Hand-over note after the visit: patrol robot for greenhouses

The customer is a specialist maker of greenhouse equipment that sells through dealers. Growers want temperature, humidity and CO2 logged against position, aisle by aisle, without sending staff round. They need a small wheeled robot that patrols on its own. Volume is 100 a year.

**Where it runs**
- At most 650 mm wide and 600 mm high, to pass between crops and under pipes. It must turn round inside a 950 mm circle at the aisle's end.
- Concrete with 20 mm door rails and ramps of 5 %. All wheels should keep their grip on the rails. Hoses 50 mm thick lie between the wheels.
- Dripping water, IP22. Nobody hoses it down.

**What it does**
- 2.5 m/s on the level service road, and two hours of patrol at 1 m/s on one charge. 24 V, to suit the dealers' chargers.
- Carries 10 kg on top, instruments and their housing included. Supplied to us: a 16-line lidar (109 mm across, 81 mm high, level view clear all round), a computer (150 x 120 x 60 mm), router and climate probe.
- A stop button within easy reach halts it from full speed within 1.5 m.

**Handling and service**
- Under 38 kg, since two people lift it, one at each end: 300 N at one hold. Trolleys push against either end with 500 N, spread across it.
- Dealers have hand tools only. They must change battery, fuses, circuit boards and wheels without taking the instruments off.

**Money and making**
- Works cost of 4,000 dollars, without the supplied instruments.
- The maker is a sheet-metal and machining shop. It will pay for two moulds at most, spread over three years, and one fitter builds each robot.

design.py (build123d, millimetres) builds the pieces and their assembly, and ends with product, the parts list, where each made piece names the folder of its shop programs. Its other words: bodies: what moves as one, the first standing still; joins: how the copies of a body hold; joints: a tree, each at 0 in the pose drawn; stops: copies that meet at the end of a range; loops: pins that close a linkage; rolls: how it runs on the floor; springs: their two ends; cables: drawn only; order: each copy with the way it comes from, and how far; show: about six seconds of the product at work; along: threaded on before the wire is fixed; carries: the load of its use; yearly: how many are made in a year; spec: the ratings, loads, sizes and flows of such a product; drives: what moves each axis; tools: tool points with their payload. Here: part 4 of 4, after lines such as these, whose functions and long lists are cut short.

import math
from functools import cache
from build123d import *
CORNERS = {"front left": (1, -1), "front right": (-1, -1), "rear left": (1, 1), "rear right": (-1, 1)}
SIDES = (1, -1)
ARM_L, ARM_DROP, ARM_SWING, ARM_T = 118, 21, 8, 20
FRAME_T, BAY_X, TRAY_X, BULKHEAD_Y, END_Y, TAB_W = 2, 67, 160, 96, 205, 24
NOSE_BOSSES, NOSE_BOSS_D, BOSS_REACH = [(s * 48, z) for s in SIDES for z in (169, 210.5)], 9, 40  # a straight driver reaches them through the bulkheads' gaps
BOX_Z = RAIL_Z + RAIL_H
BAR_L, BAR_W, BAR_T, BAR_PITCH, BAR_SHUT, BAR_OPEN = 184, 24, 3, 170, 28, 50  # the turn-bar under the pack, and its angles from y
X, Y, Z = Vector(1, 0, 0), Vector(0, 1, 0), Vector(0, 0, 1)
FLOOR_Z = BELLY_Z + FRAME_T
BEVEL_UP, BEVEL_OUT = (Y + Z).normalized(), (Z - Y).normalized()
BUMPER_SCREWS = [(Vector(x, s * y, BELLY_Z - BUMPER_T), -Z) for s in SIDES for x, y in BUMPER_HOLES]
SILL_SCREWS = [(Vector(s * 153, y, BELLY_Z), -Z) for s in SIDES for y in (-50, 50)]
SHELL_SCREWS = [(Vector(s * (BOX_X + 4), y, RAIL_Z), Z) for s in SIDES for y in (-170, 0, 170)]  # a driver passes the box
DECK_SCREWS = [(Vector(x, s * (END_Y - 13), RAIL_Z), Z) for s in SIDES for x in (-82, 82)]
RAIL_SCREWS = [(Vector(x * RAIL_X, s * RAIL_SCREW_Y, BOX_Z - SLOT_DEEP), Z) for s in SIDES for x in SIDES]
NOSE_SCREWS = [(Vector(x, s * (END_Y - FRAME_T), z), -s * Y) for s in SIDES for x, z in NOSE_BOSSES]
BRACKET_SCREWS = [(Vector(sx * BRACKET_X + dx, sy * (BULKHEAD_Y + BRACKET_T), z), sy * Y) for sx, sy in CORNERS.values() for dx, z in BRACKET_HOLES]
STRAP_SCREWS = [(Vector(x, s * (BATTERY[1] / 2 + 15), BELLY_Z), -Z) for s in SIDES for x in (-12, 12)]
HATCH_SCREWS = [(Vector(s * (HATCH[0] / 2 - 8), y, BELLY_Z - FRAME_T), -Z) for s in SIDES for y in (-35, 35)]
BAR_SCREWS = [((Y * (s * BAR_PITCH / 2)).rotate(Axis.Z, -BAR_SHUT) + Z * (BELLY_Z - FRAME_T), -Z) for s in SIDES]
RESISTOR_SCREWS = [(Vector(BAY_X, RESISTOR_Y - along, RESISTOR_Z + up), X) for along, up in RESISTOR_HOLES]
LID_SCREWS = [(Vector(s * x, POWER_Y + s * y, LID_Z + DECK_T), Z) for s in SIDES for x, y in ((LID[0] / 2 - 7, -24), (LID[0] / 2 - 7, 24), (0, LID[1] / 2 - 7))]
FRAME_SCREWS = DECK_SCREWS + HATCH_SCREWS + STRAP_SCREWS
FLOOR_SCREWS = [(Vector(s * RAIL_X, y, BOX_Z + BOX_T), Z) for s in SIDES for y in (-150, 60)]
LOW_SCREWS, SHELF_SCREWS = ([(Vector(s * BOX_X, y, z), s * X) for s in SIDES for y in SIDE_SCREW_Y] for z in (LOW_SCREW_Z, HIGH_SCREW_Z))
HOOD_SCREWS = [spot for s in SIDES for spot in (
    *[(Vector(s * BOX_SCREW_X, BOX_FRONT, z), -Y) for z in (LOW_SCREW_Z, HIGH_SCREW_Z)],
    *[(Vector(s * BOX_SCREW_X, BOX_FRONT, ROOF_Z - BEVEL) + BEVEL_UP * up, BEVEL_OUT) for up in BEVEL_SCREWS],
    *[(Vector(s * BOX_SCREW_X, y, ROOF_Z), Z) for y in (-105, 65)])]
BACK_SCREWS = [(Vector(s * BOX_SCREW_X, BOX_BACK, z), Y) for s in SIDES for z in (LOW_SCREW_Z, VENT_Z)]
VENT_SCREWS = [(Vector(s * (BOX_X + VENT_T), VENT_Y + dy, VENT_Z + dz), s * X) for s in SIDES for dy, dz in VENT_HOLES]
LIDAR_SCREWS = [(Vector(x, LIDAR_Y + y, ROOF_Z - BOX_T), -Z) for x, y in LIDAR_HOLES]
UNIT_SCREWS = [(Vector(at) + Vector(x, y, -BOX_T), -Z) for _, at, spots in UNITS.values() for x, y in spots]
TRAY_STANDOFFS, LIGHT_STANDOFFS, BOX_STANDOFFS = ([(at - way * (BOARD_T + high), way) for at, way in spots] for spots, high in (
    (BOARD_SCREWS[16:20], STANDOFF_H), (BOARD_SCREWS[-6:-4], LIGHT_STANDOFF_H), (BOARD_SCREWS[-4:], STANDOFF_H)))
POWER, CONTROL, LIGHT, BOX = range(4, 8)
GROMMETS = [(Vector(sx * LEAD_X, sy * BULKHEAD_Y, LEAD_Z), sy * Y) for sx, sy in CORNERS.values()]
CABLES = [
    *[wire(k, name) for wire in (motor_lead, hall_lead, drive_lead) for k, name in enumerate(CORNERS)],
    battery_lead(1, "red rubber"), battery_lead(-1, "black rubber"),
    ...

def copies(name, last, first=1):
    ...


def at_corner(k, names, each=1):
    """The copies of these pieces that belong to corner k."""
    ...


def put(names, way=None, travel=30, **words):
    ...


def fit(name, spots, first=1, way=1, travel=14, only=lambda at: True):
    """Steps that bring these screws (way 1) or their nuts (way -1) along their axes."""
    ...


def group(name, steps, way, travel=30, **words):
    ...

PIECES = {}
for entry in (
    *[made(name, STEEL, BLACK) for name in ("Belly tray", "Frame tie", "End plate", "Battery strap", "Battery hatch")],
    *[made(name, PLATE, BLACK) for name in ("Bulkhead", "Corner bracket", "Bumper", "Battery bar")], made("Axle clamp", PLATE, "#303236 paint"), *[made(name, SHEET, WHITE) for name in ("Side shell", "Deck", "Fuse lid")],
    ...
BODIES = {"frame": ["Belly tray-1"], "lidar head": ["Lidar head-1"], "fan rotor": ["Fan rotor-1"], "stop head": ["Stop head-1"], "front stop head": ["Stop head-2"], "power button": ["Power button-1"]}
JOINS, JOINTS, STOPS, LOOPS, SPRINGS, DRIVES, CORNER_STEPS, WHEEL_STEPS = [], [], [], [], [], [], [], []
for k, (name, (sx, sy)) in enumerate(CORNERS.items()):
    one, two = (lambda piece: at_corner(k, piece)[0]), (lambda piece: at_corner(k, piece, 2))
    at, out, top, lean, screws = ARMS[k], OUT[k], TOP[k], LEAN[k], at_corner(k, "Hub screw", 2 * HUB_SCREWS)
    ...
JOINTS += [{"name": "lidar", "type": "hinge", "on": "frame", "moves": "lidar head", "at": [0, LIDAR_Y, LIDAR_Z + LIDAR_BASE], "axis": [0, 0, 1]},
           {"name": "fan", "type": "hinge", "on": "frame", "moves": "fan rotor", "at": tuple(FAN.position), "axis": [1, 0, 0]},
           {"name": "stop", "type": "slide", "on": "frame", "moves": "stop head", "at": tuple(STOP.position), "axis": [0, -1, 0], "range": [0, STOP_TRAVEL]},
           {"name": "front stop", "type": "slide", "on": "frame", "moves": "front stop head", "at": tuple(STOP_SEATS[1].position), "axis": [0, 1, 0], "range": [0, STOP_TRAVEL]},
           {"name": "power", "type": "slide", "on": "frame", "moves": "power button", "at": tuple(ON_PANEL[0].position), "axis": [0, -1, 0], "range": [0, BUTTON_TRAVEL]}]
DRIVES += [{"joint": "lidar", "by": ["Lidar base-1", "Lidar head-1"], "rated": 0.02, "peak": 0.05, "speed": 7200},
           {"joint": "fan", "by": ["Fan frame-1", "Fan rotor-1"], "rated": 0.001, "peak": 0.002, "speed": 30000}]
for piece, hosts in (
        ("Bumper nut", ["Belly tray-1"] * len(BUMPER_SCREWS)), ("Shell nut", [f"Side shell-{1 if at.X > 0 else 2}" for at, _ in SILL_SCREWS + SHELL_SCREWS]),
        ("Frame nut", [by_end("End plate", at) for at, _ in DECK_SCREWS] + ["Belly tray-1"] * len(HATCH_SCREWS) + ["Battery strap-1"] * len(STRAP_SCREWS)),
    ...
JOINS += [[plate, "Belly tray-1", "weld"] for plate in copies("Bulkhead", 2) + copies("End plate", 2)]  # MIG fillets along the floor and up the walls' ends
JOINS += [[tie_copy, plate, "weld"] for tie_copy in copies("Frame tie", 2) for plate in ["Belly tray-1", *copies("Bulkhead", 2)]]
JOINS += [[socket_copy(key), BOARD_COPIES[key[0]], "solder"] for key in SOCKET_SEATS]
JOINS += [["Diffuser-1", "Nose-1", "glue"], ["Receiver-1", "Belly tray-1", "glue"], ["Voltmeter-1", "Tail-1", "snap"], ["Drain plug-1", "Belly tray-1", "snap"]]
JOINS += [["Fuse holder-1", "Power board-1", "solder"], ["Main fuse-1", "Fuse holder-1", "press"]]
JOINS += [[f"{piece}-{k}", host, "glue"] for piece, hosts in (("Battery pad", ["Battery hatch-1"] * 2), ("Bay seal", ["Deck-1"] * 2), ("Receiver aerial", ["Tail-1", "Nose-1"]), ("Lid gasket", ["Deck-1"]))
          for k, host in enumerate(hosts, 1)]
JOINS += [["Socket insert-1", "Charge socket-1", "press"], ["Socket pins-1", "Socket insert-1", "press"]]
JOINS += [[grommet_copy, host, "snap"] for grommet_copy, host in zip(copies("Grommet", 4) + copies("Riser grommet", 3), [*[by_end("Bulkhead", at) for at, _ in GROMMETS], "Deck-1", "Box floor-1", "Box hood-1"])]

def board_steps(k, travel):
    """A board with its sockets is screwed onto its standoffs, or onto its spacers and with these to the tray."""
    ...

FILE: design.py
def end_steps(s, cover, more):
    """Nose or tail with its inserts and aerial, and its four screws from inside the bay."""
    mine, k = lambda at: at.Y * s > 0, SIDES.index(s)
    return [*group(cover.lower(), [put(cover), *fit("Nose insert", NOSE_SCREWS, travel=8, only=mine), put(f"Receiver aerial-{k + 1}", -s * Y, 35), *more], None,
                   path=[[0, s * 18, 0], [0, 0, 10], [0, s * 90, 0]]), put(at_corner(k, "Nose screw", len(NOSE_BOSSES)), path=[[0, -s * END_Y, 0], [0, 0, 70]])]


def box_side_steps(s, panel, more=()):
    mine = lambda at: at.X * s > 0
    return group(panel.lower(), [put(panel), *fit("Box nut", HOOD_SCREWS + BACK_SCREWS, 9, -1, 6, mine), *fit("Vent nut", VENT_SCREWS, 1, -1, 6, mine), *more,
                                 put(f"Vent grille-{1 if s > 0 else 2}", s * X, 10), *fit("Vent screw", VENT_SCREWS, only=mine)], s * X, 40)


ORDER = [
    put("Belly tray-1"),
    *[step for k, s in enumerate(SIDES, 1) for step in group(f"bulkhead {k}", [put(f"Bulkhead-{k}"), *fit("Bracket nut", BRACKET_SCREWS, 1, -1, 6, lambda at: at.Y * s > 0)], Z, 110)],
    put(copies("Frame tie", 2), Z, 110), put("End plate-1", Y, 30), put("End plate-2", -Y, 30),
    *fit("Bumper nut", BUMPER_SCREWS, 1, -1, 6), *fit("Frame nut", DECK_SCREWS + HATCH_SCREWS, 1, -1, 6), *fit("Rail nut", RAIL_SCREWS, 1, -1, 6),
    *fit("Standoff", TRAY_STANDOFFS, 1, -1, 12), *fit("Light standoff", LIGHT_STANDOFFS, 1, -1, 8),
    *fit("Grommet", GROMMETS, travel=8), put("Drain plug-1", -Z, 8), *board_steps(POWER, 110),
    put("Brake resistor-1", -X, 20), *fit("Resistor screw", RESISTOR_SCREWS), put(copies("Resistor nut", 2), path=[[-20, 0, 0], [0, 0, 45]]), *CORNER_STEPS, *WHEEL_STEPS,
    *board_steps(LIGHT, 20), *end_steps(-1, "Nose-1", [put("Diffuser-1", -Y, 30)]),
    *end_steps(1, "Tail-1", [put(["Power switch-1", "Power button-1"], Y, 35), put("Switch nut-1", -Y, 32),
                             put(["Charge socket-1", "Socket insert-1", "Socket pins-1"], -Y, 25), put("Socket nut-1", Y, 16), put("Voltmeter-1", Y, 20)]),
    *[step for k in (*range(POWER), CONTROL) for step in board_steps(k, 110)], put("Receiver-1", X, 20),
    *group("battery strap", [put("Battery strap-1"), *fit("Frame nut", STRAP_SCREWS, 9, -1, 6)], Z, 110), *fit("Frame screw", STRAP_SCREWS, 9),
    put("Bumper-1", -Z, 70), put("Bumper-2", -Z, 70), *fit("Bumper screw", BUMPER_SCREWS),
    *[step for k, s in enumerate(SIDES, 1) for step in group(f"side shell {k}", [
        put(f"Side shell-{k}"), *fit("Shell nut", SILL_SCREWS + SHELL_SCREWS, 1, -1, 6, lambda at: at.X * s > 0)], None, path=[[s * 24, 0, 0], [0, 0, 120]])],
    *group("deck", [put("Deck-1"), put("Riser grommet-1", Z, 8), *fit("Lid nut", LID_SCREWS, 1, -1, 6), put(copies("Bay seal", 2), -Z, 8), put("Lid gasket-1", Z, 8)], Z, 20),

    *fit("Shell screw", SILL_SCREWS + SHELL_SCREWS), *fit("Frame screw", DECK_SCREWS),
    put(copies("Rail", 2), Z, 20), put(["Slot nut-1", "Slot nut-3"], -Y, 40), put(["Slot nut-2", "Slot nut-4"], Y, 170), *fit("Rail screw", RAIL_SCREWS, travel=24),
    *group("box floor", [put("Box floor-1"), *fit("Box nut", LOW_SCREWS, 1, -1, 6), *fit("Standoff", BOX_STANDOFFS, len(TRAY_STANDOFFS) + 1, -1, 12), put("Riser grommet-2", Z, 8),
                         put("Computer-1", Z, 50), *fit("Unit screw", UNIT_SCREWS[:4]), *board_steps(BOX, 50)], Z, 20),
    *fit("Floor screw", FLOOR_SCREWS),
    *group("box shelf", [put("Box shelf-1"), *fit("Box nut", SHELF_SCREWS, 5, -1, 6), put(["Router-1", "Lidar interface-1", "Climate probe-1"], Z, 20), *fit("Unit screw", UNIT_SCREWS[4:], 5),
                         *box_side_steps(1, "Fan side-1", [put(copies("Fan stud", 4), X, 18), put(["Fan frame-1", "Fan rotor-1"], -X, 20), put(copies("Fan nut", 4), -X, 8)]),
                         *box_side_steps(-1, "Intake side-1"), *fit("Box screw", SHELF_SCREWS, 5)], Z, 130),
    *fit("Box screw", LOW_SCREWS),
    *group("box hood", [put("Box hood-1"), put("Riser grommet-3", Z, 8), put("Antenna-1", Z, 15), put("Antenna nut-1", -Z, 15),
                        *group("lidar plate", [put("Lidar plate-1"), put(copies("Lidar dowel", 2), Z, 10)], Z, 10),
                        put(["Lidar base-1", "Lidar head-1", "Lidar window-1", "Lidar cap-1"], Z, 15), *fit("Lidar screw", LIDAR_SCREWS),
                        put(["Stop body-2", "Stop head-2"], -Y, 30), put("Stop nut-2", Y, 30), put("Stop contacts-2", Y, 10)], BEVEL_OUT, 40),
    *fit("Box screw", HOOD_SCREWS, 9),
    *group("box back", [put("Box back-1"), put(["Stop body-1", "Stop head-1"], Y, 30), put("Stop nut-1", -Y, 30), put("Stop contacts-1", -Y, 10)], Y, 55),
    *fit("Box screw", BACK_SCREWS, 21),
    put(["Battery-1", "Pack socket-1"], -Z, 100), put("Battery bar-1", -Z, 20, turn={"at": [0, 0, FLOOR_Z], "axis": [0, 0, 1], "angle": BAR_SHUT - BAR_OPEN}),
    *group("battery hatch", [put("Battery hatch-1"), put(copies("Battery pad", 2), Z, 10)], -Z, 20), *fit("Frame screw", HATCH_SCREWS, 5), *fit("Frame screw", BAR_SCREWS, len(FRAME_SCREWS) + 1),
    put("Main fuse-1", Z, 100), put(copies("Lid spacer", len(LID_SCREWS)), Z, 8), put("Fuse lid-1", path=[[0, 0, 8], [0, 120, 0]]), *fit("Lid screw", LID_SCREWS),
]
ROCKING = lambda a, b: {name + " arm": a if sx == sy else b for name, (sx, sy) in CORNERS.items()}

product = {
    "name": "Greenhouse scout robot",
    "yearly": 100,
    "pieces": PIECES,
    "bodies": BODIES,
    "joins": JOINS,
    "joints": JOINTS,
    "stops": STOPS,
    "loops": LOOPS,
    "springs": SPRINGS,
    "drives": DRIVES,
    "rolls": {"along": [0, -1, 0], "wheels": [[name + " wheel", f"Tyre-{k}"] for k, name in enumerate(CORNERS, 1)]},
    # The rails take 10 kg in all, box and lidar among them; here the 10 kg come on top of those
    "tools": [{"on": "Rail-1", "at": [0, -50, BOX_Z], "payload_kg": 10}],
    "carries": [{"on": copies("Rail", 2), "newtons": 100}],
    "cables": CABLES,
    "order": ORDER,
    "show": [{"light": True, "seconds": 0.5},
             {"move": {"roll": 500, "lidar": 1080, "fan": 1800}, "seconds": 2},
             {"move": {**ROCKING(ARM_SWING - 1, 0), "roll": 620, "lidar": 1440}, "seconds": 0.8},
             {"move": {**ROCKING(0, ARM_SWING - 1), "roll": 740, "lidar": 1800}, "seconds": 0.8},
             {"move": {**ROCKING(0, 0), "roll": 860, "lidar": 2160}, "seconds": 0.7},
             {"move": {"roll": 0, "lidar": 3240, "fan": 5400}, "seconds": 2}],
    # Deck, seals and shell shed drips, and the boards are coated; the belly drains and the vents are open, so the robot is not for hosing down.
    "spec": {"size": [580, 616, 527], "grams": 30000, "volts": 24, "watts": 880, "ip": 22,
             # A wheel over a kerb at three times its load, the robot lifted by a bumper or a rail, and a knock on the bumper
             "loads": [{"on": "Tyre-1", "newtons": 300, "way": [0, 0, 1]}, {"on": "Bumper-2", "newtons": 300, "way": [0, 0, 1]},
                       {"on": "Rail-1", "newtons": 300, "way": [0, 0, 1]}, {"on": "Bumper-2", "newtons": 500, "way": [0, 1, 0]}]},
}
